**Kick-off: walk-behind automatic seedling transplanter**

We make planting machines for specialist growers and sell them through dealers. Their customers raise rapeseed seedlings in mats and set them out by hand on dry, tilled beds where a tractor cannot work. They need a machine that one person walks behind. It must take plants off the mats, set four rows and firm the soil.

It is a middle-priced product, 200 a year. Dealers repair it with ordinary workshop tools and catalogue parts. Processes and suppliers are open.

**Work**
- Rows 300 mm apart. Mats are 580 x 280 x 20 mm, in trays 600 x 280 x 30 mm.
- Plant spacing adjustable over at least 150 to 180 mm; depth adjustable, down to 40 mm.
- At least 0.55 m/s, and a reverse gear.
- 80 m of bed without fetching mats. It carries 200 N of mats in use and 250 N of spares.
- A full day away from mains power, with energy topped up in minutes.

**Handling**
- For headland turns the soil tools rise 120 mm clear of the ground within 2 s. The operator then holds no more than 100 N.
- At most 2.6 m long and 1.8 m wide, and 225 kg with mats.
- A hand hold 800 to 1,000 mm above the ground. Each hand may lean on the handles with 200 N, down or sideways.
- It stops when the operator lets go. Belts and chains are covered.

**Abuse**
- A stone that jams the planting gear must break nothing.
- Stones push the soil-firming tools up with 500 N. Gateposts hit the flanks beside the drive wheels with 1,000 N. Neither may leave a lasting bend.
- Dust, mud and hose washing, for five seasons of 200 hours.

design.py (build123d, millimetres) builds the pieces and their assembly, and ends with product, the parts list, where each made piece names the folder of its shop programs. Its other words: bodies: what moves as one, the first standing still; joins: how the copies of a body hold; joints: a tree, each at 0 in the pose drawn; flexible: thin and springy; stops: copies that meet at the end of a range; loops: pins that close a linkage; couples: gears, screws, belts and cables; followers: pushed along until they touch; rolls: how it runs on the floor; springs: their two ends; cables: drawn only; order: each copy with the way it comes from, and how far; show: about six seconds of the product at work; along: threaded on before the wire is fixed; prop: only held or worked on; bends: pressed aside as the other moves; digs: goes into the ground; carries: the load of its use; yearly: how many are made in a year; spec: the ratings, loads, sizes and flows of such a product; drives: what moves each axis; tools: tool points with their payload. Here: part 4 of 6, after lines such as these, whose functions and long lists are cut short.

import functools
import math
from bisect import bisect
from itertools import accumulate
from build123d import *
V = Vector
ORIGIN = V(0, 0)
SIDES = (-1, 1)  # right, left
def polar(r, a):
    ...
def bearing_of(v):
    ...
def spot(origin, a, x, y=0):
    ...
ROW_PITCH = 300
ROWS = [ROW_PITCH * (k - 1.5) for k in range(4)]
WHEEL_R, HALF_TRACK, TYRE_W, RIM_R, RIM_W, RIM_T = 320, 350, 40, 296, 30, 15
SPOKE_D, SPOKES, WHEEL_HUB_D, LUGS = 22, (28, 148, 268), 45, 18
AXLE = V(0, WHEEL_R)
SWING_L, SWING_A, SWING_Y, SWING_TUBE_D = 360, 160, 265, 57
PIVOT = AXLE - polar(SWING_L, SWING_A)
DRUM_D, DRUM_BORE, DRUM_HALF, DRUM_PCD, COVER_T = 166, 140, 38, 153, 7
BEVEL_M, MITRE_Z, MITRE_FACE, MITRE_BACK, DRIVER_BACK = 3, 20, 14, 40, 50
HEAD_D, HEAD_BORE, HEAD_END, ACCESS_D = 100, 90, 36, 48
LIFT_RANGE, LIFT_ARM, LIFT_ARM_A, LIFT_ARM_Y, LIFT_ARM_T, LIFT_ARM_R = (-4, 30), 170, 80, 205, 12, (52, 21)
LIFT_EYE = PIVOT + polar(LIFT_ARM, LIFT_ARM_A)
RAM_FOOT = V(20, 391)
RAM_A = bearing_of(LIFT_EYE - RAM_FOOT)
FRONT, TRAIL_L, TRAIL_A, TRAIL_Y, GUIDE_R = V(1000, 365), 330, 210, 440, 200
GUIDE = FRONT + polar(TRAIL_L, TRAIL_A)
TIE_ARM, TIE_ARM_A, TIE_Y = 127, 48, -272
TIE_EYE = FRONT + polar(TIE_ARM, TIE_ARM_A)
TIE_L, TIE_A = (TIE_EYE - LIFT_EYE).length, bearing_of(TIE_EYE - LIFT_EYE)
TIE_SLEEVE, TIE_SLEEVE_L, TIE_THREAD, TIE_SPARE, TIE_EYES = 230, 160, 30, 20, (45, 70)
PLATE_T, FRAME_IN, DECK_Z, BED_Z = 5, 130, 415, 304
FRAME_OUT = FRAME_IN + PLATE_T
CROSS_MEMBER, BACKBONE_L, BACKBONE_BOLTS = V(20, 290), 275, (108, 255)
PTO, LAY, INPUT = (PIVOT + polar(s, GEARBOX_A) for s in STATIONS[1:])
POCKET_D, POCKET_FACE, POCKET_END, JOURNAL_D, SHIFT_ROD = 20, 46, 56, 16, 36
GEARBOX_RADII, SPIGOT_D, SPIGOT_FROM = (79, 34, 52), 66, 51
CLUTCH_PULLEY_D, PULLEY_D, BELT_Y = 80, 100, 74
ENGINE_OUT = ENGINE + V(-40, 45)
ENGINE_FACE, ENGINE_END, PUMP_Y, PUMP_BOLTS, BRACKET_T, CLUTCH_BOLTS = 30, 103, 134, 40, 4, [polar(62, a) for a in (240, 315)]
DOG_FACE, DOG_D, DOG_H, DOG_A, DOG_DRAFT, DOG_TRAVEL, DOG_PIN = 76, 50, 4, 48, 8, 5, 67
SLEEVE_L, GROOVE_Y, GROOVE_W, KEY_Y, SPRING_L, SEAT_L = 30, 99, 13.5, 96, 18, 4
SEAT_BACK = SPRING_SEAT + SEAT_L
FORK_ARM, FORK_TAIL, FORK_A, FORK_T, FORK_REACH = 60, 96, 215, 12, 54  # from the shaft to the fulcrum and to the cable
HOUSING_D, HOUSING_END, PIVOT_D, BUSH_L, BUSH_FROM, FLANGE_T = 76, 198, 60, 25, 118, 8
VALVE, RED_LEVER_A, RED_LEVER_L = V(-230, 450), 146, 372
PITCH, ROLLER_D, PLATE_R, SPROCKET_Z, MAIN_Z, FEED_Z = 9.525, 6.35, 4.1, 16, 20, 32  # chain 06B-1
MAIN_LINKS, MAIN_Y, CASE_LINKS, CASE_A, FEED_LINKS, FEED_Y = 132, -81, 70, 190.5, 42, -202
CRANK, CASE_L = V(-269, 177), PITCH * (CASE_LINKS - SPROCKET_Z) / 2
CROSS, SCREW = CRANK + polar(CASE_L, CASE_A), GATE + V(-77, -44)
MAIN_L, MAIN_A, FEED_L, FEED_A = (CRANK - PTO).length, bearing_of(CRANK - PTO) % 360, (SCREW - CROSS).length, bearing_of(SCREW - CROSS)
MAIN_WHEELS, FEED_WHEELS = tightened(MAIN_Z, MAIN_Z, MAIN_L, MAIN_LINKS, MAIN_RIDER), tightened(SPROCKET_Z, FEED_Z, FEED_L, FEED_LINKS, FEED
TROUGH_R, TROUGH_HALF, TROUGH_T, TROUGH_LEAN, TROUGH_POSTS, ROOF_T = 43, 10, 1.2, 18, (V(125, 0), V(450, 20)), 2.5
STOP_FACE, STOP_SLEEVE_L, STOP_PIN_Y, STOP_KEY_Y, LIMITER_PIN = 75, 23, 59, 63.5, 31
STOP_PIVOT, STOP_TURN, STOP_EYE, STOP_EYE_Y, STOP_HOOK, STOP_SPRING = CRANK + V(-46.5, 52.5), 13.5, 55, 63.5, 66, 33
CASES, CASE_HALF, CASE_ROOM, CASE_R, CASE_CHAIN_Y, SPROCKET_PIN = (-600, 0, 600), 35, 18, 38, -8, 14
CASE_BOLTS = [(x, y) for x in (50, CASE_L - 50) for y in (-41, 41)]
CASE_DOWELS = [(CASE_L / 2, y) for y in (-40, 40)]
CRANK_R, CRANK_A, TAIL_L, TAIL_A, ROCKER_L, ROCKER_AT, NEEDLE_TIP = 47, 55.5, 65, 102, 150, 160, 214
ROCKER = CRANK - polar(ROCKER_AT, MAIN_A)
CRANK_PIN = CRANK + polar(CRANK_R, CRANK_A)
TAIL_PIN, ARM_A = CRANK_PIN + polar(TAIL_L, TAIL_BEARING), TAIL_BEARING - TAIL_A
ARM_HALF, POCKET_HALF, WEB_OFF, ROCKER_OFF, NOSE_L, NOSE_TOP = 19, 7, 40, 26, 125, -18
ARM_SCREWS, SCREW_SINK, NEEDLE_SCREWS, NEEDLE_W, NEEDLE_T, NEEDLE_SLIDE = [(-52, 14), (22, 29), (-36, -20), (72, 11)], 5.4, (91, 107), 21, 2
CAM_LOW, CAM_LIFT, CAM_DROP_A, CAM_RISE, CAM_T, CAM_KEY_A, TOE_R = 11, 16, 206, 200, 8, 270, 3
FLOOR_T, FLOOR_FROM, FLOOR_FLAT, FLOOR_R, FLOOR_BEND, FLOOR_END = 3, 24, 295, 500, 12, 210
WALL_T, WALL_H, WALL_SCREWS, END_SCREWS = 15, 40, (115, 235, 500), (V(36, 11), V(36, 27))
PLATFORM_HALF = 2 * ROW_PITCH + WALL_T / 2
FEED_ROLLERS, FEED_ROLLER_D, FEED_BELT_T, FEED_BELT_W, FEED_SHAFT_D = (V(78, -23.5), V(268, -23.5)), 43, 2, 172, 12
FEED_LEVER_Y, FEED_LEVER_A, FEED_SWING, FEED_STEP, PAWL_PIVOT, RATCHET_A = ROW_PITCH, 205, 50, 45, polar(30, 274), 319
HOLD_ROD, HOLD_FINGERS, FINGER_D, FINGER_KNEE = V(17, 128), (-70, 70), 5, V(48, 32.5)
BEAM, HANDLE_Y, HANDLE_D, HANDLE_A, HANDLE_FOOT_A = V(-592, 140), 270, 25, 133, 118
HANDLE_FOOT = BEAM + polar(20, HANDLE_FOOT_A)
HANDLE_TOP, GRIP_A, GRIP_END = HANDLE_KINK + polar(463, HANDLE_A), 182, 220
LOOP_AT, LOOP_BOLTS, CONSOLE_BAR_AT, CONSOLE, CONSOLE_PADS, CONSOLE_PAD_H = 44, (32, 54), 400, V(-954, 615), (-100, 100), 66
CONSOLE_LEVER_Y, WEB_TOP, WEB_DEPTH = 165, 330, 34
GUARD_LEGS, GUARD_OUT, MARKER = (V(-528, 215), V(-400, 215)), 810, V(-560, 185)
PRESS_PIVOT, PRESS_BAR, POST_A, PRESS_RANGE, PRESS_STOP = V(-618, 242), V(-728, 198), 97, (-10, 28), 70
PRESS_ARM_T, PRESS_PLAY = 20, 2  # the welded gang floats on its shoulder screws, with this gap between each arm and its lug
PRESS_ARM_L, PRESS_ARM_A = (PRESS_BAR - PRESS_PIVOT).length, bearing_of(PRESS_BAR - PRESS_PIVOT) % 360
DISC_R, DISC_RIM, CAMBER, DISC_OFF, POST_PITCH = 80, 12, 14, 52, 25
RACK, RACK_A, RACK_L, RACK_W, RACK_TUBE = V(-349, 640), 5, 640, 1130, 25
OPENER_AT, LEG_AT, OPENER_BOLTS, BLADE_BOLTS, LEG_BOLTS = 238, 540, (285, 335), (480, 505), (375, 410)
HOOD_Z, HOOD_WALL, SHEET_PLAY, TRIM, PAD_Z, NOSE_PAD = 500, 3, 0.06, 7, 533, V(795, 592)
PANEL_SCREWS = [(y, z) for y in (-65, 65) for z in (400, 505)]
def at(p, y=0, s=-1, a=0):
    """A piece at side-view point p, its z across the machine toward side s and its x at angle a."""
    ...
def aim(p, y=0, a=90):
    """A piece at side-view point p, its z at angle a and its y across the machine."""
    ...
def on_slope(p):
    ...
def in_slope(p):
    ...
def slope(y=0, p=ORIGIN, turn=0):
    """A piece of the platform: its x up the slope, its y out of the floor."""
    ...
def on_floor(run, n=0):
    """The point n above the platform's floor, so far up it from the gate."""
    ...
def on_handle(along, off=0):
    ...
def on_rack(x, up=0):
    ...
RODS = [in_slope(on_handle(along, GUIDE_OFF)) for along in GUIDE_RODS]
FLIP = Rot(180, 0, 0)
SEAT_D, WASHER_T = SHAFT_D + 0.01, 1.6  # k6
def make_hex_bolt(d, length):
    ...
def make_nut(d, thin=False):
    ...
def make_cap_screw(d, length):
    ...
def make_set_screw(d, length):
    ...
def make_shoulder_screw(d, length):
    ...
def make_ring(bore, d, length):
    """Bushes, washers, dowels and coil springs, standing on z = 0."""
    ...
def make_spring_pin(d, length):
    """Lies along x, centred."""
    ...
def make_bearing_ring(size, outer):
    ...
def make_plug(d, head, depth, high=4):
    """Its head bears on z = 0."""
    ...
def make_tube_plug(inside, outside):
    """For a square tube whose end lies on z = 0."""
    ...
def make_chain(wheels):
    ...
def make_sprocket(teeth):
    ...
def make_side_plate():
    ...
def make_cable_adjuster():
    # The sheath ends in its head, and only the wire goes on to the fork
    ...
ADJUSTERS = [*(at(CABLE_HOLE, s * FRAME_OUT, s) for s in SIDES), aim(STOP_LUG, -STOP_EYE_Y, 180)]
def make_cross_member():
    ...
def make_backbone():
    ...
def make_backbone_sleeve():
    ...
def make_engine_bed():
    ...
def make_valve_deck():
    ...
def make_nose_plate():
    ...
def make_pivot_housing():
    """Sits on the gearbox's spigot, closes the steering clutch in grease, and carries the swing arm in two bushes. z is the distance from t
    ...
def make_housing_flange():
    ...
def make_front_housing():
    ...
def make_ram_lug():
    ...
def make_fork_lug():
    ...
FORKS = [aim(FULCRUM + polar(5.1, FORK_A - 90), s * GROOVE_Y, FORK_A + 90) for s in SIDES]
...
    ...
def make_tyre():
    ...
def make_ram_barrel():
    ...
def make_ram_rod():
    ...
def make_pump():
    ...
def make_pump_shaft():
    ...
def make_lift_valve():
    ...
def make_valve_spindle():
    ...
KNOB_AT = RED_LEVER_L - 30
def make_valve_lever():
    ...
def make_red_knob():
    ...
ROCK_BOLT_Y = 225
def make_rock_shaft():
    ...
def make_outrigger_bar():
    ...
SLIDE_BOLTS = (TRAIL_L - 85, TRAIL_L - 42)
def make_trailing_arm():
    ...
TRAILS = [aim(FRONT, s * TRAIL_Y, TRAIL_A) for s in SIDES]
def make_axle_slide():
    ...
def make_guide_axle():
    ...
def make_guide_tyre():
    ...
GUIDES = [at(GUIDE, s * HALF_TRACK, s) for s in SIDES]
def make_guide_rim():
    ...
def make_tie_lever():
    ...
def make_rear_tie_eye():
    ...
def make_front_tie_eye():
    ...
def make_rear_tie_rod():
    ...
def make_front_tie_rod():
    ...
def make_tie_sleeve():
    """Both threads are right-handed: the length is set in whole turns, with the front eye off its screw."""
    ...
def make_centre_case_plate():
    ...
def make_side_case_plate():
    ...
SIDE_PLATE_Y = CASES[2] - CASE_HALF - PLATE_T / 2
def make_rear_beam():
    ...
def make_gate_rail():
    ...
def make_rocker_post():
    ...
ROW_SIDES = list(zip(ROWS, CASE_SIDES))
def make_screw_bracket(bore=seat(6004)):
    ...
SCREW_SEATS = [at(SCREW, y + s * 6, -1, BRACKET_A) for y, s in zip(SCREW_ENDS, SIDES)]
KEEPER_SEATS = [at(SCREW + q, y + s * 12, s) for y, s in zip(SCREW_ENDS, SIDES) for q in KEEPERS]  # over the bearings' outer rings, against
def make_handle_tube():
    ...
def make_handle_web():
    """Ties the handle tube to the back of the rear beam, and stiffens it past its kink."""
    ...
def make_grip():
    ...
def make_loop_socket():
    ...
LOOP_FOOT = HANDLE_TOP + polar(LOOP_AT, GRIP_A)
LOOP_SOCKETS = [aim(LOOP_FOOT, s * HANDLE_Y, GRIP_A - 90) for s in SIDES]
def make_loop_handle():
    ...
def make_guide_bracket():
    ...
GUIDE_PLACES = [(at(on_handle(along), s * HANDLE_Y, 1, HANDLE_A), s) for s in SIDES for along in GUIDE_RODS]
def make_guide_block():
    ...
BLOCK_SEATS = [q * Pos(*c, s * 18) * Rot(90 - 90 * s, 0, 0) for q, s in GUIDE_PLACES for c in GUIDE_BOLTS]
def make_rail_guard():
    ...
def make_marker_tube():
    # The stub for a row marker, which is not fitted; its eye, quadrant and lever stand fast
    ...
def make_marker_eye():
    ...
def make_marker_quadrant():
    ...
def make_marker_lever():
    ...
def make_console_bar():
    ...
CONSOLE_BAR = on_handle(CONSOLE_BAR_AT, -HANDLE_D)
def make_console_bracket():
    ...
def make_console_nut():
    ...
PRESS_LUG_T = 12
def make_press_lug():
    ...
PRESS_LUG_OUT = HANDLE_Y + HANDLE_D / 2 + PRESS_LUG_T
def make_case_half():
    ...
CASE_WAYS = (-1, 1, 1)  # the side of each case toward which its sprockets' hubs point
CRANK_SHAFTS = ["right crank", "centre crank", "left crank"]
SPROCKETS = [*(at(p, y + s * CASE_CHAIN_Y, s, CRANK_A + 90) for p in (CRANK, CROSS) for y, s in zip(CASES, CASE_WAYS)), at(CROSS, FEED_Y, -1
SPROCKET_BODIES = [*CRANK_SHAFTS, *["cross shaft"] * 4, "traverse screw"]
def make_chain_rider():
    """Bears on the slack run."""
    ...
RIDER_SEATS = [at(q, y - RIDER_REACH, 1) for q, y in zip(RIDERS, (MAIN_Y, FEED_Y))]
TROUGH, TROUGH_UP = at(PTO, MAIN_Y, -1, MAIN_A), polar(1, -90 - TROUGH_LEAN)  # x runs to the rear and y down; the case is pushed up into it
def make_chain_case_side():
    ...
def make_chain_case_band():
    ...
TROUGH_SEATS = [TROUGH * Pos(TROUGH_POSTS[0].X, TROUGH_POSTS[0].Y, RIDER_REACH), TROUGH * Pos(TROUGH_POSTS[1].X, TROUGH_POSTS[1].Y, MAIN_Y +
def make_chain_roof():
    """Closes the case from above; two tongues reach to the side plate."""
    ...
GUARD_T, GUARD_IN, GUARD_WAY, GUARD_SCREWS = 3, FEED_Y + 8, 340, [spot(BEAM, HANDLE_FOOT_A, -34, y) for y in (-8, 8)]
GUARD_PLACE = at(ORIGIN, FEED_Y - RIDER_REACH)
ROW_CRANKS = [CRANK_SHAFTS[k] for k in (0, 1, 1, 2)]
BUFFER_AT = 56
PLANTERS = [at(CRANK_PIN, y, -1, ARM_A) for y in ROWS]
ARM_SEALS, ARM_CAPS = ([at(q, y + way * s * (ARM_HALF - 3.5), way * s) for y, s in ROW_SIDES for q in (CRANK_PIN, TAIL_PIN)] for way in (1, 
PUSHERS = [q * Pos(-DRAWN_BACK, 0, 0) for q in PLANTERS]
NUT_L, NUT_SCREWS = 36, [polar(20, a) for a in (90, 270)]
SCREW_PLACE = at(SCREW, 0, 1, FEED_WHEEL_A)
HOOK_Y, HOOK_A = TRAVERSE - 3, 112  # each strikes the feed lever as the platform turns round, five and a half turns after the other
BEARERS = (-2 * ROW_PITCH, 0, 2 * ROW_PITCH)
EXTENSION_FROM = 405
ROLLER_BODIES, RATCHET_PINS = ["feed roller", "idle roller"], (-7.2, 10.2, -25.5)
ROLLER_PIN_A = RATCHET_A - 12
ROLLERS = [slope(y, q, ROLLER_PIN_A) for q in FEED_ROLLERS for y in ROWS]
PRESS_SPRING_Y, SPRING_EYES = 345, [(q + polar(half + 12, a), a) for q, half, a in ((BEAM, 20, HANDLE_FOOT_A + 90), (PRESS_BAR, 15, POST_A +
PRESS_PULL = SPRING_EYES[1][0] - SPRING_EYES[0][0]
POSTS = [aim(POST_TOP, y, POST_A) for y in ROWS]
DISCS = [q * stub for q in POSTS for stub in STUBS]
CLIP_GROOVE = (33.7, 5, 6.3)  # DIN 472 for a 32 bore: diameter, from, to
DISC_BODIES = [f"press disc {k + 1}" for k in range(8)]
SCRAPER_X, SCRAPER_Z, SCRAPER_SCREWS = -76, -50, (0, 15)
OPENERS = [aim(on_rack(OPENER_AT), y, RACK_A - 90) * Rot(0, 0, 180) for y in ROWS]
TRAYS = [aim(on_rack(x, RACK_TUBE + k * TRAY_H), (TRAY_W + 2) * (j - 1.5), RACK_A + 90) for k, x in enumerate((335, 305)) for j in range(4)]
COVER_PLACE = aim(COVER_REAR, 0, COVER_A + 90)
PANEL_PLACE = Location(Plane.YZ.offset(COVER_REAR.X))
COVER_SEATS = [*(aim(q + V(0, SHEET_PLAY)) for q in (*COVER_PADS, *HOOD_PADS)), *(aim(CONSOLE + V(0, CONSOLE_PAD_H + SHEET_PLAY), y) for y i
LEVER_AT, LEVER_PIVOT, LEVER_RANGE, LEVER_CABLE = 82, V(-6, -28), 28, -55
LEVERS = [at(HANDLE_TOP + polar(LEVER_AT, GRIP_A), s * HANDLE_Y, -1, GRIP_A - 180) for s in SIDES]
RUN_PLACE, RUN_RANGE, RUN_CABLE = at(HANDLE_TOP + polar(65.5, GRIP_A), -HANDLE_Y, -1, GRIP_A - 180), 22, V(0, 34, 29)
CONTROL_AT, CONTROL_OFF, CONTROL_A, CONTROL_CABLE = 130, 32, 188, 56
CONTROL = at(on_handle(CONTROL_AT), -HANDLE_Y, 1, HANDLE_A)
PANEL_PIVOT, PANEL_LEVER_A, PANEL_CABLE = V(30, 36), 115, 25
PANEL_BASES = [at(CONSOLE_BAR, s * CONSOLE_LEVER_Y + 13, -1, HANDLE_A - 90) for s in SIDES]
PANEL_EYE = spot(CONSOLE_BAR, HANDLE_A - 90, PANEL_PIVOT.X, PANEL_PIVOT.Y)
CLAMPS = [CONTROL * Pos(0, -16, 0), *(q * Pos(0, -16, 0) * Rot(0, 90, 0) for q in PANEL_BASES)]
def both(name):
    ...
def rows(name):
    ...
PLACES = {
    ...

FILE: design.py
    "Stop fork": ([STOP_PLACE], "planting fork"),
    "Stop screw": ([at(STOP_PIVOT, -CASE_HALF - PLATE_T)], "frame"),
    "Stop nut": ([at(STOP_PIVOT, -CASE_HALF, 1)], "frame"),
    "Stop lug": (ADJUSTERS[2:], "frame"),
    "Sleeve key": ([q * Pos(6.5, 0, z) for q, z in zip(DOGS, (KEY_Y - DOG_FACE, KEY_Y - DOG_FACE, STOP_FACE - STOP_KEY_Y))], DOG_SHAFTS),
    "Clutch spring": ([q * Pos(0, 0, z) for q, z in zip(DOGS, SLEEVE_LENGTHS)], DOG_SHAFTS),
    "Spring seat": ([q * Pos(0, 0, z + SPRING_L) for q, z in zip(DOGS, SLEEVE_LENGTHS)], DOG_SHAFTS),
    "Hub pin": ([*(q * Pos(0, 0, DOG_PIN - DOG_FACE) for q in DOG_HUBS), at(PTO, MAIN_Y - LIMITER_PIN, -1, LIMITER_A), at(INPUT, BELT_Y + 19, 1, MESH_A)], ["output shaft", "output shaft", "planting take-off", "input shaft"]),
    "Clutch fork": (FORK_PLACES, both("fork")),
    "Fork pin": ([q * Pos(0, 0, FORK_REACH - 36) for q in FORK_PINS], both("fork")),
    "Pin pad": (FORK_PINS, both("fork")),
    "Fork screw": (FORKS, "frame"),
    "Pivot tube": ([at(PIVOT, 0, s, SWING_A) for s in SIDES], "swing arms"),
    "Pivot ring": ([at(PIVOT, s * (RING_GROOVE[1] + 0.05), s) for s in SIDES], "swing arms"),
    "Swing head": (HEADS, "swing arms"),
    "Head cap": ([q * Pos(0, 0, HEAD_END) for q in HEADS], "swing arms"),
    "Shaft plug": ([q * Pos(-d / 2, 0, 0) * Rot(0, -90, 0) for places, d in ((HEADS, HEAD_D), (HUBS, DRUM_D)) for q in places], "swing arms"),
    "Swing tube": (ARMS, "swing arms"),
    "Hub drum": (HUBS, "swing arms"),
    "Hub cover": (COVERS, "swing arms"),
    "Hub screw": ([q * Pos(c.X, c.Y, COVER_T) for q in COVERS for c in DRUM_SCREWS], "swing arms"),
    "Axle bearing outer": (COVERS, "swing arms"),
    "Axle bearing inner": (COVERS, both("wheel")),
    "Lift lever": ([at(PIVOT, s * LIFT_ARM_Y, -1, LIFT_ARM_A) for s in SIDES], "swing arms"),
    "Lift beam": ([at(LIFT_EYE, 0, 1, LIFT_ARM_A + 90)], "swing arms"),
    "Beam pin": ([at(LIFT_EYE, y, 1, LIFT_ARM_A + 90) for y in (TIE_Y - 9, -LIFT_ARM_Y, LIFT_ARM_Y)], "swing arms"),
    "Half shaft": ([at(PIVOT, 0, s, SWING_A) for s in SIDES], both("half shaft")),
    "Half shaft bearing outer": ([at(PIVOT, s * y, s) for s in SIDES for y in (SEAT_BACK, PIVOT_END - 12)], "swing arms"),
    "Half shaft bearing inner": ([at(PIVOT, s * y, s) for s in SIDES for y in (SEAT_BACK, PIVOT_END - 12)], both("half shaft")),
    "Driving mitre gear": ([q * FLIP for q in HEADS], both("half shaft")),
    "Mitre pin": ([q * Pos(0, 0, 8 - DRIVER_BACK) for q in HEADS], both("half shaft")),
    "Driven mitre gear": (SHAFT_TURNS, both("arm shaft")),
    "Arm shaft": (SHAFT_TURNS, both("arm shaft")),
    "Arm bearing outer": (ARM_SEATS, "swing arms"),
    "Arm bearing inner": (ARM_SEATS, both("arm shaft")),
    "Bevel pinion": ([q * Pos(0, 0, SWING_L) * FLIP for q in SHAFT_TURNS], both("arm shaft")),
    "Crown wheel": (CROWNS, both("wheel")),
    "Axle": (CROWNS, both("wheel")),
    "Axle pin": ([q * Pos(0, 0, z) for q in CROWNS for z in (11, WHEEL_PIN)], both("wheel")),
    "Wheel hub": (CROWNS, both("wheel")),
    "Spoke": ([aim(AXLE, s * HALF_TRACK, a) for s in SIDES for a in SPOKES], both("wheel")),
    "Spoke plate": ([at(AXLE, s * (HALF_TRACK + SPOKE_D / 2 + 1.5), -1, SPOKES[0]) for s in SIDES], both("wheel")),
    "Wheel rim": ([at(AXLE, s * HALF_TRACK, s) for s in SIDES], both("wheel")),
    "Tyre": ([at(AXLE, s * HALF_TRACK, s) for s in SIDES], both("wheel")),
    "Ram barrel": ([at(RAM_FOOT, 0, -1, RAM_A)], "ram barrel"),
    "Ram rod": ([at(LIFT_EYE, 0, -1, RAM_A)], "ram rod"),
    "Ram bolt": ([at(RAM_FOOT, 20.1)], "frame"),
    "Ram washer": ([at(RAM_FOOT, 20.1, 1)], "frame"),
    "Ram nut": ([at(RAM_FOOT, 22.6, 1)], "frame"),
    "Pump": ([at(ENGINE_OUT, PUMP_Y, 1)], "frame"),
    "Pump shaft": ([at(ENGINE_OUT, PUMP_Y, 1)], "engine"),
    "Pump bolt": ([at(ENGINE_OUT + V(0, s * PUMP_BOLTS), PUMP_Y + 10, 1) for s in SIDES], "frame"),
    "Pump nut": ([at(ENGINE_OUT + V(0, s * PUMP_BOLTS), PUMP_Y - BRACKET_T) for s in SIDES], "frame"),
    "Lift valve": ([at(VALVE)], "frame"),
    "Valve spindle": ([at(VALVE, 0, -1, RED_LEVER_A)], "lift lever"),
    "Valve screw": ([Pos(VALVE.X + s * 26, -50, DECK_Z + 14) for s in SIDES], "frame"),
    "Valve nut": ([Pos(VALVE.X + s * 26, -50, DECK_Z) * FLIP for s in SIDES], "frame"),
    "Valve lever": ([aim(VALVE, 0, RED_LEVER_A)], "lift lever"),
    "Red knob": ([aim(VALVE + polar(KNOB_AT, RED_LEVER_A), 0, RED_LEVER_A)], "lift lever"),
    "Rock shaft": ([at(FRONT, 0, -1, TRAIL_A)], "outrigger"),
    "Outrigger bar": ([at(FRONT, 0, s, TRAIL_A) for s in SIDES], "outrigger"),
    "Outrigger plug": ([at(FRONT, s * (TRAIL_Y + 22), s, TRAIL_A) for s in SIDES], "outrigger"),
    "Outrigger bolt": ([aim(FRONT + polar(20, TRAIL_A - 90), s * ROCK_BOLT_Y, TRAIL_A - 90) for s in SIDES], "outrigger"),
    "Outrigger nut": ([aim(FRONT + polar(20, TRAIL_A + 90), s * ROCK_BOLT_Y, TRAIL_A + 90) for s in SIDES], "outrigger"),
    "Trailing arm": (TRAILS, "outrigger"),
    "Axle slide": (TRAILS, "outrigger"),
    "Slide bolt": ([q * Pos(20, 0, z) * Rot(0, 90, 0) for q in TRAILS for z in SLIDE_BOLTS], "outrigger"),
    "Slide nut": ([q * Pos(-20, 0, z) * Rot(0, -90, 0) for q in TRAILS for z in SLIDE_BOLTS], "outrigger"),
    "Guide axle": ([at(GUIDE, 0, s) for s in SIDES], "outrigger"),
    "Guide washer": ([at(GUIDE, s * (HALF_TRACK - 47.2), s) for s in SIDES], "outrigger"),
    "Guide pin": ([at(GUIDE, s * (HALF_TRACK - 50.2), s) for s in SIDES], "outrigger"),
    "Guide tyre": (GUIDES, both("guide wheel")),
    "Guide rim": (GUIDES, both("guide wheel")),
    "Guide bearings": ([q * Pos(0, 0, -45) for q in GUIDES], "outrigger"),
    "Tie lever": ([at(FRONT, TIE_Y + 10.1, -1, TIE_ARM_A)], "outrigger"),
    "Tie screw": ([at(TIE_EYE, TIE_Y + 5.1)], "outrigger"),
    "Rear tie eye": ([at(LIFT_EYE, TIE_Y, -1, TIE_A)], "tie rod"),
    "Front tie eye": ([at(TIE_EYE, TIE_Y, -1, TIE_A + 180)], "tie rod"),
    "Rear tie rod": ([aim(LIFT_EYE + polar(TIE_SLEEVE + TIE_THREAD, TIE_A), TIE_Y, TIE_A)], "tie rod"),
    "Front tie rod": ([aim(LIFT_EYE + polar(TIE_SLEEVE + TIE_SLEEVE_L - TIE_THREAD, TIE_A), TIE_Y, TIE_A + 180)], "tie rod"),
    "Tie sleeve": ([aim(LIFT_EYE + polar(TIE_SLEEVE, TIE_A), TIE_Y, TIE_A)], "tie rod"),
    "Tie nut": ([aim(LIFT_EYE + polar(TIE_SLEEVE + along, TIE_A), TIE_Y, TIE_A + turn) for along, turn in ((0, 180), (TIE_SLEEVE_L, 0))], "tie rod"),
    "Centre case plate": ([at(ORIGIN, s * (CASE_HALF + PLATE_T / 2)) for s in SIDES], "frame"),
    "Side case plate": ([at(ORIGIN, s * SIDE_PLATE_Y) for s in SIDES], "frame"),
    "Backbone bolt": ([at(V(-x, CROSS_MEMBER.Y), -CASE_HALF - PLATE_T) for x in BACKBONE_BOLTS], "frame"),
    "Backbone nut": ([at(V(-x, CROSS_MEMBER.Y), CASE_HALF + PLATE_T, 1) for x in BACKBONE_BOLTS], "frame"),
    "Rear beam": ([at(BEAM, 0, -1, HANDLE_FOOT_A)], "frame"),
    "Gate rail": ([slope()], "frame"),
    "Rocker post": ([at(ROCKER, y, s) for y, s in ROW_SIDES], "frame"),
    "Screw bracket": (SCREW_SEATS, "frame"),
    "Keeper washer": (KEEPER_SEATS, "frame"),
    "Keeper bolt": ([q * Pos(0, 0, WASHER_T) for q in KEEPER_SEATS], "frame"),
    "Handle tube": ([at(HANDLE_FOOT, s * HANDLE_Y) for s in SIDES], "frame"),
    "Handle web": ([at(ORIGIN, s * HANDLE_Y) for s in SIDES], "frame"),
    "Grip": ([aim(HANDLE_TOP + polar(GRIP_END, GRIP_A), s * HANDLE_Y, GRIP_A) for s in SIDES], "frame"),
    "Loop socket": (LOOP_SOCKETS, "frame"),
    "Loop handle": ([aim(LOOP_FOOT, 0, GRIP_A - 90)], "frame"),
    "Loop bolt": ([q * Pos(0, s * 16, z) * Rot(-90 * s, 0, 0) for q, s in zip(LOOP_SOCKETS, SIDES) for z in LOOP_BOLTS], "frame"),
    "Loop nut": ([q * Pos(0, -s * 16, z) * Rot(90 * s, 0, 0) for q, s in zip(LOOP_SOCKETS, SIDES) for z in LOOP_BOLTS], "frame"),
    "Guide bracket": ([q for q, s in GUIDE_PLACES], "frame"),
    "Guide block": ([q * Pos(0, 0, s * 10.5) for q, s in GUIDE_PLACES], "frame"),
    "Block washer": (BLOCK_SEATS, "frame"),
    "Guide bolt": ([q * Pos(0, 0, WASHER_T) for q in BLOCK_SEATS], "frame"),
    "Rail guard": ([at((GUARD_LEGS[0] + GUARD_LEGS[1]) / 2, 0, s) for s in SIDES], "frame"),
    "Marker tube": ([at(MARKER, 0, s) for s in SIDES], "frame"),
    "Marker plug": ([at(MARKER, s * 745, s) for s in SIDES], "frame"),
    "Marker eye": ([at(MARKER, s * 494, -1, 145) for s in SIDES], "frame"),
    "Marker quadrant": ([at(MARKER, s * 655) for s in SIDES], "frame"),
    "Marker lever": ([aim(MARKER, s * 655, 178) for s in SIDES], "frame"),
    "Console bar": ([at(CONSOLE_BAR, 0, -1, HANDLE_A)], "frame"),
    "Console bracket": ([at(CONSOLE, y) for y in CONSOLE_PADS], "frame"),
    "Console nut": ([aim(CONSOLE + V(0, CONSOLE_PAD_H - HOOD_WALL - 3), y, 270) for y in CONSOLE_PADS], "frame"),
    "Press lug": ([at(PRESS_PIVOT, s * (PRESS_LUG_OUT - PRESS_LUG_T / 2)) for s in SIDES], "frame"),
    "Case half": ([at(CROSS, y, s, CASE_A - 180) for y in CASES for s in SIDES], "frame"),
    "Case dowel": ([at(spot(CROSS, CASE_A - 180, *q), y + 12) for y in CASES for q in CASE_DOWELS], "frame"),
    "Case bolt": ([at(spot(CROSS, CASE_A - 180, *q), y - s * (CASE_HALF + PLATE_T), -s) for y, s in zip(CASES, CASE_WAYS) for q in CASE_BOLTS], "frame"),
    "Case nut": ([at(spot(CROSS, CASE_A - 180, *q), y + s * (CASE_HALF + PLATE_T * (y == 0)), s) for y, s in zip(CASES, CASE_WAYS) for q in CASE_BOLTS], "frame"),
    "Crank bearing outer": ([at(CRANK, y + s * CASE_ROOM, s) for y in CASES for s in SIDES], "frame"),
    "Crank bearing inner": ([at(CRANK, y + s * CASE_ROOM, s) for y in CASES for s in SIDES], CRANK_SHAFTS),
    "Cross bearing outer": ([at(CROSS, y + s * CASE_ROOM, s) for y in CASES for s in SIDES], "frame"),
    "Cross bearing inner": ([at(CROSS, y + s * CASE_ROOM, s) for y in CASES for s in SIDES], "cross shaft"),
    "Case cap": ([at(p, s * (CASES[2] + CASE_HALF), s) for s in SIDES for p in (CRANK, CROSS)], "frame"),
    "Sprocket": (SPROCKETS[:-1], SPROCKET_BODIES[:-1]),
    "Screw sprocket": (SPROCKETS[-1:], "traverse screw"),
    "Sprocket pin": ([q * Pos(0, 0, SPROCKET_PIN) for q in SPROCKETS], SPROCKET_BODIES),
    "Main chain": ([at(PTO, MAIN_Y, -1, MAIN_A)], "frame"),
    "Chain rider": (RIDER_SEATS, "frame"),
    "Rider bolt": ([q * Pos(0, 0, -t - WASHER_T) * FLIP for q, t in zip(RIDER_SEATS, (PLATE_T, GUARD_T))], "frame"),
    "Rider washer": ([q * Pos(0, 0, -t) * FLIP for q, t in zip(RIDER_SEATS, (PLATE_T, GUARD_T))], "frame"),
    "Chain case side": ([TROUGH * Pos(0, 0, s * (TROUGH_HALF - TROUGH_T / 2)) for s in SIDES], "frame"),
    "Chain case band": ([TROUGH], "frame"),
    "Front case post": (TROUGH_SEATS[:1], "frame"),
    "Rear case post": (TROUGH_SEATS[1:], "frame"),
    "Chain case bolt": ([q * Pos(0, 0, PLATE_T) for q in TROUGH_SEATS], "frame"),
    "Feed guard": ([GUARD_PLACE], "frame"),
    "Feed guard band": ([GUARD_PLACE], "frame"),
    "Guard lug": ([GUARD_PLACE], "frame"),
    "Case chain": ([at(CRANK, y + s * CASE_CHAIN_Y, -1, CASE_A) for y, s in zip(CASES, CASE_WAYS)], "frame"),
    "Feed chain": ([at(CROSS, FEED_Y, -1, FEED_A)], "frame"),
    "Cross shaft": ([at(CROSS, 0, 1, CRANK_A + 90)], "cross shaft"),
    "Centre crank shaft": ([at(CRANK, 0, 1, CRANK_A)], "centre crank"),
    "Side crank shaft": ([at(CRANK, s * CASES[2], s, CRANK_A + 90) for s in SIDES], CRANK_SHAFTS[::2]),
    "Crank web": ([at(CRANK, y + s * WEB_OFF, -1, CRANK_A) for y, s in ROW_SIDES], ROW_CRANKS),
    "Web pin": ([at(CRANK, y + s * WEB_OFF, -1, CRANK_A + 90) for y, s in ROW_SIDES], ROW_CRANKS),
    "Crank pin": ([at(CRANK_PIN, y + s * (WEB_OFF + 6), -s, CRANK_A + CAM_KEY_A) for y, s in ROW_SIDES], ROW_CRANKS),
    "Cheek pin": ([at(CRANK_PIN, y + s * WEB_OFF, -1, CRANK_A + 90) for y, s in ROW_SIDES], ROW_CRANKS),
    "Cam key": ([at(CRANK_PIN, y, -1, CRANK_A + CAM_KEY_A) * Pos(6 - KEY_SEATS[4], 0, 0) for y in ROWS], ROW_CRANKS),
    "Cam washer": ([at(CRANK_PIN, y - CAM_T / 2) for y in ROWS], ROW_CRANKS),
    "Snail cam": ([at(CRANK_PIN, y + CAM_T / 2, -1, CRANK_A) for y in ROWS], ROW_CRANKS),
    "Planting arm": (PLANTERS, rows("arm")),
    "Arm cover": (PLANTERS, rows("arm")),
    "Arm screw": ([q * Pos(*c, ARM_HALF - SCREW_SINK) for q in PLANTERS for c in ARM_SCREWS], rows("arm")),
    "Arm bush": ([q * Pos(c.X, c.Y, -POCKET_HALF - 8) for q in PLANTERS for c in (ORIGIN, polar(TAIL_L, TAIL_A))], rows("arm")),
    "Cover bush": ([q * Pos(c.X, c.Y, POCKET_HALF) for q in PLANTERS for c in (ORIGIN, polar(TAIL_L, TAIL_A))], rows("arm")),
    "Rod bush": ([q * Pos(x, 0, 0) * Rot(0, 90, 0) for q in PLANTERS for x in (BUFFER_AT + 12, NOSE_L - 20)], rows("arm")),
    "Rod buffer": ([q * Pos(BUFFER_AT, 0, 0) * Rot(0, 90, 0) for q in PLANTERS], rows("arm")),
    "Rod seal": ([q * Pos(NOSE_L - 3.5, 0, 0) * Rot(0, 90, 0) for q in PLANTERS], rows("arm")),
    "Arm seal": (ARM_SEALS, rows("arm")),
    "Arm cap": (ARM_CAPS, rows("arm")),
    "Needle": (PLANTERS, rows("arm")),
    "Needle screw": ([q * Pos(x, NOSE_TOP - NEEDLE_T, 0) * Rot(90, 0, 0) for q in PLANTERS for x in NEEDLE_SCREWS], rows("arm")),
    "Push fork": (PUSHERS, rows("push rod")),
    "Push rod": ([q * Pos(46, 0, 0) * Rot(0, 90, 0) for q in PUSHERS], rows("push rod")),
    "Pusher": ([q * Pos(NEEDLE_TIP - 9, 0, 0) * Rot(0, 90, 0) for q in PUSHERS], rows("push rod")),
    "Push spring": ([*(q * Pos(-72, 0, 0) * Rot(0, 90, 0) for q in PLANTERS), STOP_PLACE * Pos(STOP_EYE, STOP_EYE_Y, 6.02)], [*rows("arm"), "frame"]),
    "Rocker": ([at(ROCKER, y + s * ROCKER_OFF, -1, bearing_of(TAIL_PIN - ROCKER)) for y, s in ROW_SIDES], rows("rocker")),
    "Rocker bush": ([at(ROCKER, y + s * ROCKER_OFF + 5) for y, s in ROW_SIDES], rows("rocker")),
    "Tail pin": ([at(TAIL_PIN, y + s * (ROCKER_OFF + 5), -s) for y, s in ROW_SIDES], rows("rocker")),
    "Rocker screw": ([at(ROCKER, y + s * (ROCKER_OFF + 5.1), -s) for y, s in ROW_SIDES], "frame"),
    "Traverse screw": ([SCREW_PLACE], "traverse screw"),
    "Traverse nut": ([slope(-WALL_T / 2 - NUT_L, in_slope(SCREW))], "platform"),
    "Nut screw": ([slope(WALL_T / 2, in_slope(SCREW) + q) for q in NUT_SCREWS], "platform"),
    "Screw bearing outer": ([q * Pos(0, 0, -6) for q in SCREW_SEATS], "frame"),
    "Screw bearing inner": ([q * Pos(0, 0, -6) for q in SCREW_SEATS], "traverse screw"),
    "Cam tube": ([SCREW_PLACE], "traverse screw"),
    "Cam pin": ([SCREW_PLACE * Pos(0, 0, 188)], "traverse screw"),
    "Hook cam": ([at(SCREW, FEED_LEVER_Y + s * HOOK_Y, -1, HOOK_A + 90 * s) for s in SIDES], "traverse screw"),
    "Platform floor": ([slope()], "platform"),
    "Divider": ([slope(s * ROW_PITCH) for s in SIDES], "platform"),
    "Platform wall": ([slope(y) for y in BEARERS], "platform"),
    "Wall screw": ([aim(on_slope(on_floor(run, WALL_H)), y, bearing_of(on_slope(on_floor(run, 1)) - on_slope(on_floor(run)))) for y in BEARERS for run in WALL_SCREWS], "platform"),
    "Top extension": ([slope(0, on_floor(EXTENSION_FROM, -FLOOR_T), -FLOOR_BEND) * Rot(90, 0, 0)], "platform"),
    "Outer bearer": ([slope(y) for y in BEARERS[::2]], "platform"),
    "Centre bearer": ([slope()], "platform"),
    "Guide rod": ([slope(0, q) for q in RODS], "platform"),
    "Rod screw": ([slope(y, q - V(0, 20)) * Rot(90, 0, 0) for y in BEARERS for q in RODS], "platform"),
    "End plate": ([slope(s * (PLATFORM_HALF + 1.5)) for s in SIDES], "platform"),
    "End screw": ([at(on_slope(q), s * (PLATFORM_HALF + 3), s) for s in SIDES for q in END_SCREWS], "platform"),
    "Hold-down rod": ([slope(0, HOLD_ROD)], "platform"),
    "Hold-down finger": ([slope(y + off, HOLD_ROD) for y in ROWS for off in HOLD_FINGERS], "platform"),
    "Clamp knob": ([at(on_slope(HOLD_ROD), s * (PLATFORM_HALF + 3), s) for s in SIDES], "platform"),
    "Roller shaft": ([slope(0, q, ROLLER_PIN_A) for q in FEED_ROLLERS], ROLLER_BODIES),
    "Feed roller": (ROLLERS, ROLLER_BODIES),
    "Roller pin": (ROLLERS, ROLLER_BODIES),
    "Shaft pin": ([slope(s * (PLATFORM_HALF + 2.3), q, ROLLER_PIN_A) for q in FEED_ROLLERS for s in SIDES], ROLLER_BODIES),
    "Feed belt": ([slope(y, FEED_ROLLERS[0]) for y in ROWS], "platform"),
    "Ratchet wheel": ([slope(FEED_LEVER_Y + 10.2, FEED_ROLLERS[0])], "feed roller"),
    "Ratchet pin": ([slope(FEED_LEVER_Y + y, FEED_ROLLERS[0], ROLLER_PIN_A) for y in RATCHET_PINS], "feed roller"),
    "Feed lever": ([slope(FEED_LEVER_Y, FEED_ROLLERS[0])], "feed lever"),
    "Pawl": ([slope(FEED_LEVER_Y + 10.1, FEED_ROLLERS[0] + PAWL_PIVOT)], "pawl"),
    "Pawl spring": ([slope(FEED_LEVER_Y, FEED_ROLLERS[0] + PAWL_PIVOT)], "feed lever"),
    "Pawl screw": ([slope(FEED_LEVER_Y + 5, FEED_ROLLERS[0] + PAWL_PIVOT)], "feed lever"),
    "Return spring": ([slope(FEED_LEVER_Y, FEED_ROLLERS[0])], "platform"),
    "Press bar": ([at(PRESS_BAR, 0, -1, POST_A)], "press frame"),
    "Press arm": ([aim(PRESS_PIVOT, s * (PRESS_LUG_OUT + PRESS_PLAY + PRESS_ARM_T / 2), PRESS_ARM_A) for s in SIDES], "press frame"),
    "Press pivot": ([at(PRESS_PIVOT, s * PRESS_LUG_OUT, s) for s in SIDES], "frame"),
    "Press stop": ([at(PRESS_PIVOT + polar(PRESS_STOP, PRESS_ARM_A), s * (PRESS_LUG_OUT + PRESS_PLAY), -s) for s in SIDES], "press frame"),
    "Spring eye": ([at(q, s * PRESS_SPRING_Y, -1, a - 90) for q, a in SPRING_EYES for s in SIDES], ["frame", "press frame"]),
    "Press spring": ([aim(SPRING_EYES[0][0], s * PRESS_SPRING_Y, bearing_of(PRESS_PULL)) for s in SIDES], "frame"),
    "Post lug": ([at(PRESS_BAR, y + 16.5, -1, POST_A) for y in ROWS], "press frame"),
    "Press post": (POSTS, "press frame"),
    "Post nut bar": ([q * Pos(0, 6.5, 0) for q in POSTS], "press frame"),

    "Post bolt": ([q * Pos(0, 20.5, s * POST_PITCH) * Rot(-90, 0, 0) for q in POSTS for s in SIDES], "press frame"),
    "Stub axle": (DISCS, "press frame"),
    "Press disc": ([q * Pos(0, 0, DISC_OFF) for q in DISCS], DISC_BODIES),
    "Disc bearing outer": ([q * Pos(0, 0, DISC_OFF - 5) for q in DISCS], DISC_BODIES),
    "Disc bearing inner": ([q * Pos(0, 0, DISC_OFF - 5) for q in DISCS], "press frame"),
    "Disc circlip": ([q * Pos(0, 0, DISC_OFF + CLIP_GROOVE[1] + 0.05) for q in DISCS], DISC_BODIES),
    "Disc nut": ([q * Pos(0, 0, DISC_OFF + 5) for q in DISCS], "press frame"),
    "Scraper arm": ([q * Pos(0, 0, SCRAPER_Z) for q in POSTS], "press frame"),
    "Scraper": ([q * Location(Plane.YZ.offset(SCRAPER_X)) for q in POSTS], "press frame"),
    "Scraper screw": ([q * Pos(SCRAPER_X - 2, y, SCRAPER_Z) * Rot(0, -90, 0) for q in POSTS for y in SCRAPER_SCREWS], "press frame"),
    "Scraper nut": ([q * Pos(SCRAPER_X + 3, y, SCRAPER_Z) * Rot(0, 90, 0) for q in POSTS for y in SCRAPER_SCREWS], "press frame"),
    "Rack rail": ([at(on_rack(x, RACK_TUBE / 2), 0, -1, RACK_A) for x in (RACK_TUBE / 2, LEG_AT, RACK_L - RACK_TUBE / 2)], "frame"),
    "Rack side": ([aim(on_rack(0, RACK_TUBE / 2), s * (RACK_W - RACK_TUBE) / 2, RACK_A) for s in SIDES], "frame"),
    "Opener bar": ([at(on_rack(OPENER_AT, RACK_TUBE / 2), 0, -1, RACK_A)], "frame"),
    "Rack leg": ([aim(on_rack(LEG_AT), s * (FRAME_OUT + RACK_TUBE / 2), RACK_A - 90) * Rot(0, 0, 90 - 90 * s) for s in SIDES], "frame"),
    "Leg bolt": ([at(on_rack(LEG_AT, -down), s * (FRAME_OUT + 1.5), s) for s in SIDES for down in LEG_BOLTS], "frame"),
    "Leg nut": ([at(on_rack(LEG_AT, -down), s * FRAME_IN, -s) for s in SIDES for down in LEG_BOLTS], "frame"),
    "Opener post": (OPENERS, "frame"),
    "Opener shank": (OPENERS, "frame"),
    "Shank bolt": ([at(on_rack(OPENER_AT, -down), y + math.copysign(15, y), math.copysign(1, y)) for y in ROWS for down in OPENER_BOLTS], "frame"),
    "Shank nut": ([at(on_rack(OPENER_AT, -down), y - math.copysign(15 + PLATE_T * (abs(y) < ROW_PITCH), y), -math.copysign(1, y)) for y in ROWS for down in OPENER_BOLTS], "frame"),
    "Right blade": (OPENERS, "frame"),
    "Left blade": (OPENERS, "frame"),
    "Blade bolt": ([at(on_rack(OPENER_AT, -down), y - 15.5) for y in ROWS for down in BLADE_BOLTS], "frame"),
    "Blade nut": ([at(on_rack(OPENER_AT, -down), y + 15.5, 1) for y in ROWS for down in BLADE_BOLTS], "frame"),
    "Nursery tray": (TRAYS, "frame"),
    "Spare mat": (TRAYS[4:], "frame"),
    "Spare seedlings": (TRAYS[4:], "frame"),
    "Mat": ([slope(y) for y in ROWS], "platform"),
    "Seedlings": ([slope(y) for y in ROWS], "platform"),
    "Hood": ([Pos(0, 0, HOOD_Z)], "frame"),
    "Rear cover": ([COVER_PLACE], "frame"),
    "Lever panel": ([PANEL_PLACE * Pos(0, 0, -SHEET_PLAY)], "frame"),
    "Panel screw": ([PANEL_PLACE * Pos(*q, -2 - SHEET_PLAY) * FLIP for q in PANEL_SCREWS], "frame"),
    "Panel nut": ([PANEL_PLACE * Pos(*q, HOOD_WALL + 0.02) for q in PANEL_SCREWS], "frame"),
    "Console": ([Pos(CONSOLE.X, 0, CONSOLE.Y) * Rot(0, 0, 90)], "frame"),
    "Cover washer": (COVER_SEATS, "frame"),
    "Cover screw": ([q * Pos(0, 0, WASHER_T) for q in COVER_SEATS], "frame"),
    "Stop switch": ([aim(CONSOLE + V(0, CONSOLE_PAD_H))], "frame"),
    "Lever bracket": (LEVERS, "frame"),
    "Hand lever": ([q * Pos(LEVER_PIVOT) for q in LEVERS], both("lever")),
    "Run bracket": ([RUN_PLACE], "frame"),
    "Run lever": ([RUN_PLACE], "run lever"),
    "Control base": ([CONTROL], "frame"),
    "Control bolt": ([q * Pos(0, 0, -17.5) * FLIP for q in CLAMPS], "frame"),
    "Control nut": ([q * Pos(0, 0, 17.5) for q in CLAMPS], "frame"),
    "Control lever": ([at(on_handle(CONTROL_AT, CONTROL_OFF), 22 - HANDLE_Y, 1, CONTROL_A)], "gear lever"),
    "Console lever base": (PANEL_BASES, "frame"),
    "Console lever": ([at(PANEL_EYE, s * CONSOLE_LEVER_Y, -1, PANEL_LEVER_A) for s in SIDES], ["planting lever", "throttle lever"]),
}


def copies(piece, shape):
    return [place * shape for place in PLACES[piece][0]]


if __name__ == "__main__":
    assembly = Compound(children=[
        *copies("Side plate", make_side_plate()),  # Side plate
        *copies("Cable adjuster", make_cable_adjuster()),  # Cable adjuster
        *copies("Adjuster nut", make_nut(8, thin=True)),  # Adjuster nut
        *copies("Cross member", make_cross_member()),  # Cross member
        *copies("Backbone", make_backbone()),  # Backbone
        *copies("Backbone sleeve", make_backbone_sleeve()),  # Backbone sleeve
        *copies("Engine bed", make_engine_bed()),  # Engine bed
        *copies("Valve deck", make_valve_deck()),  # Valve deck
        *copies("Nose plate", make_nose_plate()),  # Nose plate
        *copies("Pivot housing", make_pivot_housing()),  # Pivot housing
        *copies("Housing flange", make_housing_flange()),  # Housing flange
        *copies("Flange bolt", make_hex_bolt(8, 25)),  # Flange bolt
        *copies("Flange nut", make_nut(8)),  # Flange nut
        *copies("Pivot bush", make_ring(PIVOT_D + 0.06, SPIGOT_D, BUSH_L)),  # Pivot bush
        *copies("Front housing", make_front_housing()),  # Front housing
        *copies("Front bush", make_ring(35.2, 41, 30)),  # Front bush
        *copies("Ram lug", make_ram_lug()),  # Ram lug
        *copies("Fork lug", make_fork_lug()),  # Fork lug
        *copies("Chain roof", make_chain_roof()),  # Chain roof
        *copies("Cover post", make_cover_post()),  # Cover post
        *copies("Nose post", make_nose_post()),  # Nose post
        *copies("Bumper cross tube", make_bumper_cross_tube()),  # Bumper cross tube
        *copies("Depth lug", make_depth_lug()),  # Depth lug
        *copies("Depth screw", make_hex_bolt(8, DEPTH_SCREW_L)),  # Depth screw
        *copies("Depth nut", make_nut(8, thin=True)),  # Depth nut
        *copies("Bumper socket", make_bumper_socket()),  # Bumper socket
        *copies("Bumper tube", make_bumper_tube()),  # Bumper tube
        *copies("Bumper plug", make_tube_plug(39.8, 45)),  # Bumper plug
        *copies("Bumper bolt", make_hex_bolt(8, 55)),  # Bumper bolt
        *copies("Bumper nut", make_nut(8)),  # Bumper nut
        *copies("Bumper gusset", make_bumper_gusset()),  # Bumper gusset
        *copies("Case strut", make_case_strut()),  # Case strut
        *copies("Engine block", make_engine_block()),  # Engine block
        *copies("Engine cowl", make_engine_cowl()),  # Engine cowl
        *copies("Engine tank", make_engine_tank()),  # Engine tank
        *copies("Engine shaft", make_engine_shaft()),  # Engine shaft
        *copies("Engine key", make_key(5, 56)),  # Engine key
        *copies("Clutch pulley", make_clutch_pulley()),  # Clutch pulley
        *copies("Clutch plate", make_clutch_plate()),  # Clutch plate
        *copies("Clutch arm", make_clutch_arm()),  # Clutch arm
        *copies("Pump bracket", make_pump_bracket()),  # Pump bracket
        *copies("Bracket bolt", make_hex_bolt(8, 25)),  # Bracket bolt
        *copies("Pump coupling", make_pump_coupling()),  # Pump coupling
        *copies("Heat shield", make_heat_shield()),  # Heat shield
        *copies("Clutch washer", make_ring(8.4, 30, 5)),  # Clutch washer
        *copies("Clutch bolt", make_hex_bolt(8, 25)),  # Clutch bolt
        *copies("Engine washer", make_ring(8.4, 24, 2)),  # Engine washer
        *copies("Engine bolt", make_hex_bolt(8, 35)),  # Engine bolt
        *copies("Engine nut", make_nut(8)),  # Engine nut
        *copies("Input pulley", make_input_pulley()),  # Input pulley
        *copies("Drive belt", make_drive_belt()),  # Drive belt
        *copies("Belt guard", make_belt_guard()),  # Belt guard
        *copies("Guard screw", make_cap_screw(6, 8)),  # Guard screw
        *copies("Gearbox half", make_gearbox_half()),  # Gearbox half
        *copies("Gearbox dowel", make_ring(0, 6, 24)),  # Gearbox dowel
        *copies("Gearbox bolt", make_hex_bolt(8, 50)),  # Gearbox bolt
        *copies("Gearbox nut", make_nut(8)),  # Gearbox nut
        *copies("Gearbox stay", make_stay()),  # Gearbox stay
        *copies("Stay spacer", make_stay_spacer()),  # Stay spacer
        *copies("Stay nut", make_nut(8)),  # Stay nut
        *copies("Gearbox bearing outer", make_bearing_ring(6004, True)),  # Gearbox bearing outer
        *copies("Gearbox bearing inner", make_bearing_ring(6004, False)),  # Gearbox bearing inner
        *copies("Gearbox cap", make_plug(33, 38, 4, 2.5)),  # Gearbox cap
        *copies("Pinion", make_pinion()),  # Pinion
        *copies("Lay wheel", make_lay_wheel()),  # Lay wheel
        *copies("Take-off wheel", make_take_off_wheel()),  # Take-off wheel
        *copies("Final wheel", make_final_wheel()),  # Final wheel
        *copies("Gear pin", make_spring_pin(6, 28)),  # Gear pin
        *copies("Wheel pin", make_spring_pin(6, 36)),  # Wheel pin
        *copies("Final key", make_key(8, 36)),  # Final key
        *copies("Reverse wheel", make_reverse_wheel()),  # Reverse wheel
        *copies("Reverse shaft", make_reverse_shaft()),  # Reverse shaft
        *copies("Reverse bush", make_ring(JOURNAL_D, POCKET_D, 12)),  # Reverse bush
        *copies("Sliding pinion", make_sliding_pinion()),  # Sliding pinion
        *copies("Slider key", make_key(6, SLIDER_KEY[1])),  # Slider key
        *copies("Shift rail", make_shift_rail()),  # Shift rail
        *copies("Shift hub", make_shift_hub()),  # Shift hub
        *copies("Shift fork", make_shift_fork()),  # Shift fork
        *copies("Shift fitting", make_shift_fitting()),  # Shift fitting
        *copies("Shift rod", make_shift_rod()),  # Shift rod
        *copies("Gearbox plug", make_set_screw(12, 12)),  # Gearbox plug
        *copies("Input shaft", make_input_shaft()),  # Input shaft
        *copies("Lay shaft", make_lay_shaft()),  # Lay shaft
        *copies("Take-off shaft", make_take_off_shaft()),  # Take-off shaft
        *copies("Output shaft", make_output_shaft()),  # Output shaft
        *copies("Torque limiter", make_torque_limiter()),  # Torque limiter
        *copies("Dog hub", make_dog_hub()),  # Dog hub
        *copies("Dog sprocket", make_dog_sprocket()),  # Dog sprocket
        *copies("Dog sleeve", make_dog_sleeve()),  # Dog sleeve
        *copies("Stop sleeve", make_stop_sleeve()),  # Stop sleeve
        *copies("Stop pin", make_ring(0, 8, 24)),  # Stop pin
        *copies("Stop fork", make_stop_fork()),  # Stop fork
        *copies("Stop screw", make_shoulder_screw(8, 25)),  # Stop screw
        *copies("Stop nut", make_nut(6, thin=True)),  # Stop nut
        *copies("Stop lug", make_stop_lug()),  # Stop lug
        *copies("Sleeve key", make_key(6, 22)),  # Sleeve key
        *copies("Clutch spring", make_clutch_spring()),  # Clutch spring
        *copies("Spring seat", make_spring_seat()),  # Spring seat
        *copies("Hub pin", make_spring_pin(6, 36)),  # Hub pin
        *copies("Clutch fork", make_clutch_fork()),  # Clutch fork
        *copies("Fork pin", make_ring(0, 8, 36)),  # Fork pin
        *copies("Pin pad", make_pin_pad()),  # Pin pad
        *copies("Fork screw", make_shoulder_screw(8, 10)),  # Fork screw
        *copies("Pivot tube", make_pivot_tube()),  # Pivot tube
        *copies("Pivot ring", make_pivot_ring()),  # Pivot ring
        *copies("Swing head", make_swing_head()),  # Swing head
        *copies("Head cap", make_plug(HEAD_BORE + 1.6, HEAD_D - 2, 3)),  # Head cap
        *copies("Shaft plug", make_plug(ACCESS_D + 0.8, ACCESS_D + 4, 12, 2.5)),  # Shaft plug
        *copies("Swing tube", make_swing_tube()),  # Swing tube
        *copies("Hub drum", make_hub_drum()),  # Hub drum
        *copies("Hub cover", make_hub_cover()),  # Hub cover
        *copies("Hub screw", make_cap_screw(6, 16)),  # Hub screw
        *copies("Axle bearing outer", make_bearing_ring(6205, True)),  # Axle bearing outer
        *copies("Axle bearing inner", make_bearing_ring(6205, False)),  # Axle bearing inner
        *copies("Lift lever", make_lift_lever()),  # Lift lever
        *copies("Lift beam", make_lift_beam()),  # Lift beam
        *copies("Beam pin", make_spring_pin(6, 40)),  # Beam pin
        *copies("Half shaft", make_half_shaft()),  # Half shaft
        *copies("Half shaft bearing outer", make_bearing_ring(6004, True)),  # Half shaft bearing outer
        *copies("Half shaft bearing inner", make_bearing_ring(6004, False)),  # Half shaft bearing inner
        *copies("Driving mitre gear", make_driving_mitre_gear()),  # Driving mitre gear
        *copies("Mitre pin", make_spring_pin(6, 36)),  # Mitre pin
        *copies("Driven mitre gear", make_driven_mitre_gear()),  # Driven mitre gear
        *copies("Arm shaft", make_arm_shaft()),  # Arm shaft
        *copies("Arm bearing outer", make_ring(29.2, 47, 14)),  # Arm bearing outer
        *copies("Arm bearing inner", make_arm_bearing_inner()),  # Arm bearing inner
        *copies("Bevel pinion", make_bevel_pinion()),  # Bevel pinion
        *copies("Crown wheel", make_crown_wheel()),  # Crown wheel
        *copies("Axle", make_axle()),  # Axle
        *copies("Axle pin", make_spring_pin(8, 45)),  # Axle pin
        *copies("Wheel hub", make_wheel_hub()),  # Wheel hub
        *copies("Spoke", make_spoke()),  # Spoke
        *copies("Spoke plate", make_spoke_plate()),  # Spoke plate
        *copies("Wheel rim", make_wheel_rim()),  # Wheel rim
        *copies("Tyre", make_tyre()),  # Tyre
        *copies("Ram barrel", make_ram_barrel()),  # Ram barrel
        *copies("Ram rod", make_ram_rod()),  # Ram rod
        *copies("Ram bolt", make_shoulder_screw(16, 40)),  # Ram bolt
        *copies("Ram washer", make_ring(13, 24, 2.5)),  # Ram washer
        *copies("Ram nut", make_nut(12)),  # Ram nut
        *copies("Pump", make_pump()),  # Pump
        *copies("Pump shaft", make_pump_shaft()),  # Pump shaft
        *copies("Pump bolt", make_hex_bolt(8, 25)),  # Pump bolt
        *copies("Pump nut", make_nut(8)),  # Pump nut
        *copies("Lift valve", make_lift_valve()),  # Lift valve
        *copies("Valve spindle", make_valve_spindle()),  # Valve spindle
        *copies("Valve screw", make_cap_screw(6, 25)),  # Valve screw
        *copies("Valve nut", make_nut(6)),  # Valve nut
        *copies("Valve lever", make_valve_lever()),  # Valve lever
        *copies("Red knob", make_red_knob()),  # Red knob
        *copies("Rock shaft", make_rock_shaft()),  # Rock shaft
        *copies("Outrigger bar", make_outrigger_bar()),  # Outrigger bar
        *copies("Outrigger plug", make_tube_plug(36.8, 40)),  # Outrigger plug
        *copies("Outrigger bolt", make_hex_bolt(8, 50)),  # Outrigger bolt
        *copies("Outrigger nut", make_nut(8)),  # Outrigger nut
        *copies("Trailing arm", make_trailing_arm()),  # Trailing arm
        *copies("Axle slide", make_axle_slide()),  # Axle slide
        *copies("Slide bolt", make_hex_bolt(8, 50)),  # Slide bolt
        *copies("Slide nut", make_nut(8)),  # Slide nut
        *copies("Guide axle", make_guide_axle()),  # Guide axle
        *copies("Guide washer", make_ring(20.1, 28, 2)),  # Guide washer
        *copies("Guide pin", make_spring_pin(6, 32)),  # Guide pin
        *copies("Guide tyre", make_guide_tyre()),  # Guide tyre
        *copies("Guide rim", make_guide_rim()),  # Guide rim
        *copies("Guide bearings", make_ring(20, 46.8, 90)),  # Guide bearings
        *copies("Tie lever", make_tie_lever()),  # Tie lever
        *copies("Tie screw", make_shoulder_screw(10, 10)),  # Tie screw
        *copies("Rear tie eye", make_rear_tie_eye()),  # Rear tie eye
        *copies("Front tie eye", make_front_tie_eye()),  # Front tie eye
        *copies("Rear tie rod", make_rear_tie_rod()),  # Rear tie rod
        *copies("Front tie rod", make_front_tie_rod()),  # Front tie rod
        *copies("Tie sleeve", make_tie_sleeve()),  # Tie sleeve
        *copies("Tie nut", make_nut(16, thin=True)),  # Tie nut
        *copies("Centre case plate", make_centre_case_plate()),  # Centre case plate
        *copies("Side case plate", make_side_case_plate()),  # Side case plate
        *copies("Backbone bolt", make_hex_bolt(10, 100)),  # Backbone bolt
        *copies("Backbone nut", make_nut(10)),  # Backbone nut
        *copies("Rear beam", make_rear_beam()),  # Rear beam
        *copies("Gate rail", make_gate_rail()),  # Gate rail
        *copies("Rocker post", make_rocker_post()),  # Rocker post
        *copies("Screw bracket", make_screw_bracket()),  # Screw bracket
        *copies("Keeper washer", make_ring(6.4, 18, WASHER_T)),  # Keeper washer
        *copies("Keeper bolt", make_hex_bolt(6, 12)),  # Keeper bolt
        *copies("Handle tube", make_handle_tube()),  # Handle tube
        *copies("Handle web", make_handle_web()),  # Handle web
        *copies("Grip", make_grip()),  # Grip
        *copies("Loop socket", make_loop_socket()),  # Loop socket
        *copies("Loop handle", make_loop_handle()),  # Loop handle
        *copies("Loop bolt", make_hex_bolt(6, 40)),  # Loop bolt
        *copies("Loop nut", make_nut(6)),  # Loop nut
        *copies("Guide bracket", make_guide_bracket()),  # Guide bracket
        *copies("Guide block", make_guide_block()),  # Guide block
        *copies("Block washer", make_ring(6.4, 18, WASHER_T)),  # Block washer
        *copies("Guide bolt", make_hex_bolt(6, 25)),  # Guide bolt
        *copies("Rail guard", make_rail_guard()),  # Rail guard
        *copies("Marker tube", make_marker_tube()),  # Marker tube
        *copies("Marker plug", make_plug(29, 32, 12)),  # Marker plug
        *copies("Marker eye", make_marker_eye()),  # Marker eye
        *copies("Marker quadrant", make_marker_quadrant()),  # Marker quadrant
        *copies("Marker lever", make_marker_lever()),  # Marker lever
        *copies("Console bar", make_console_bar()),  # Console bar
        *copies("Console bracket", make_console_bracket()),  # Console bracket
        *copies("Console nut", make_console_nut()),  # Console nut
        *copies("Press lug", make_press_lug()),  # Press lug
        *copies("Case half", make_case_half()),  # Case half
        *copies("Case dowel", make_ring(0, 6, 24)),  # Case dowel
        *copies("Case bolt", make_hex_bolt(8, 90)),  # Case bolt
        *copies("Case nut", make_nut(8)),  # Case nut
        *copies("Crank bearing outer", make_bearing_ring(6004, True)),  # Crank bearing outer
        *copies("Crank bearing inner", make_bearing_ring(6004, False)),  # Crank bearing inner
        *copies("Cross bearing outer", make_bearing_ring(6004, True)),  # Cross bearing outer
        *copies("Cross bearing inner", make_bearing_ring(6004, False)),  # Cross bearing inner
        *copies("Case cap", make_plug(33, 38, 4, 2.5)),  # Case cap
        *copies("Sprocket", make_sprocket(SPROCKET_Z)),  # Sprocket
        *copies("Screw sprocket", make_sprocket(FEED_Z)),  # Screw sprocket
        *copies("Sprocket pin", make_spring_pin(6, 32)),  # Sprocket pin
        *copies("Main chain", make_chain(MAIN_WHEELS)),  # Main chain
        *copies("Chain rider", make_chain_rider()),  # Chain rider
        *copies("Rider bolt", make_hex_bolt(8, 20)),  # Rider bolt
        *copies("Rider washer", make_ring(8.4, 16, WASHER_T)),  # Rider washer
        *copies("Chain case side", make_chain_case_side()),  # Chain case side
        *copies("Chain case band", make_chain_case_band()),  # Chain case band
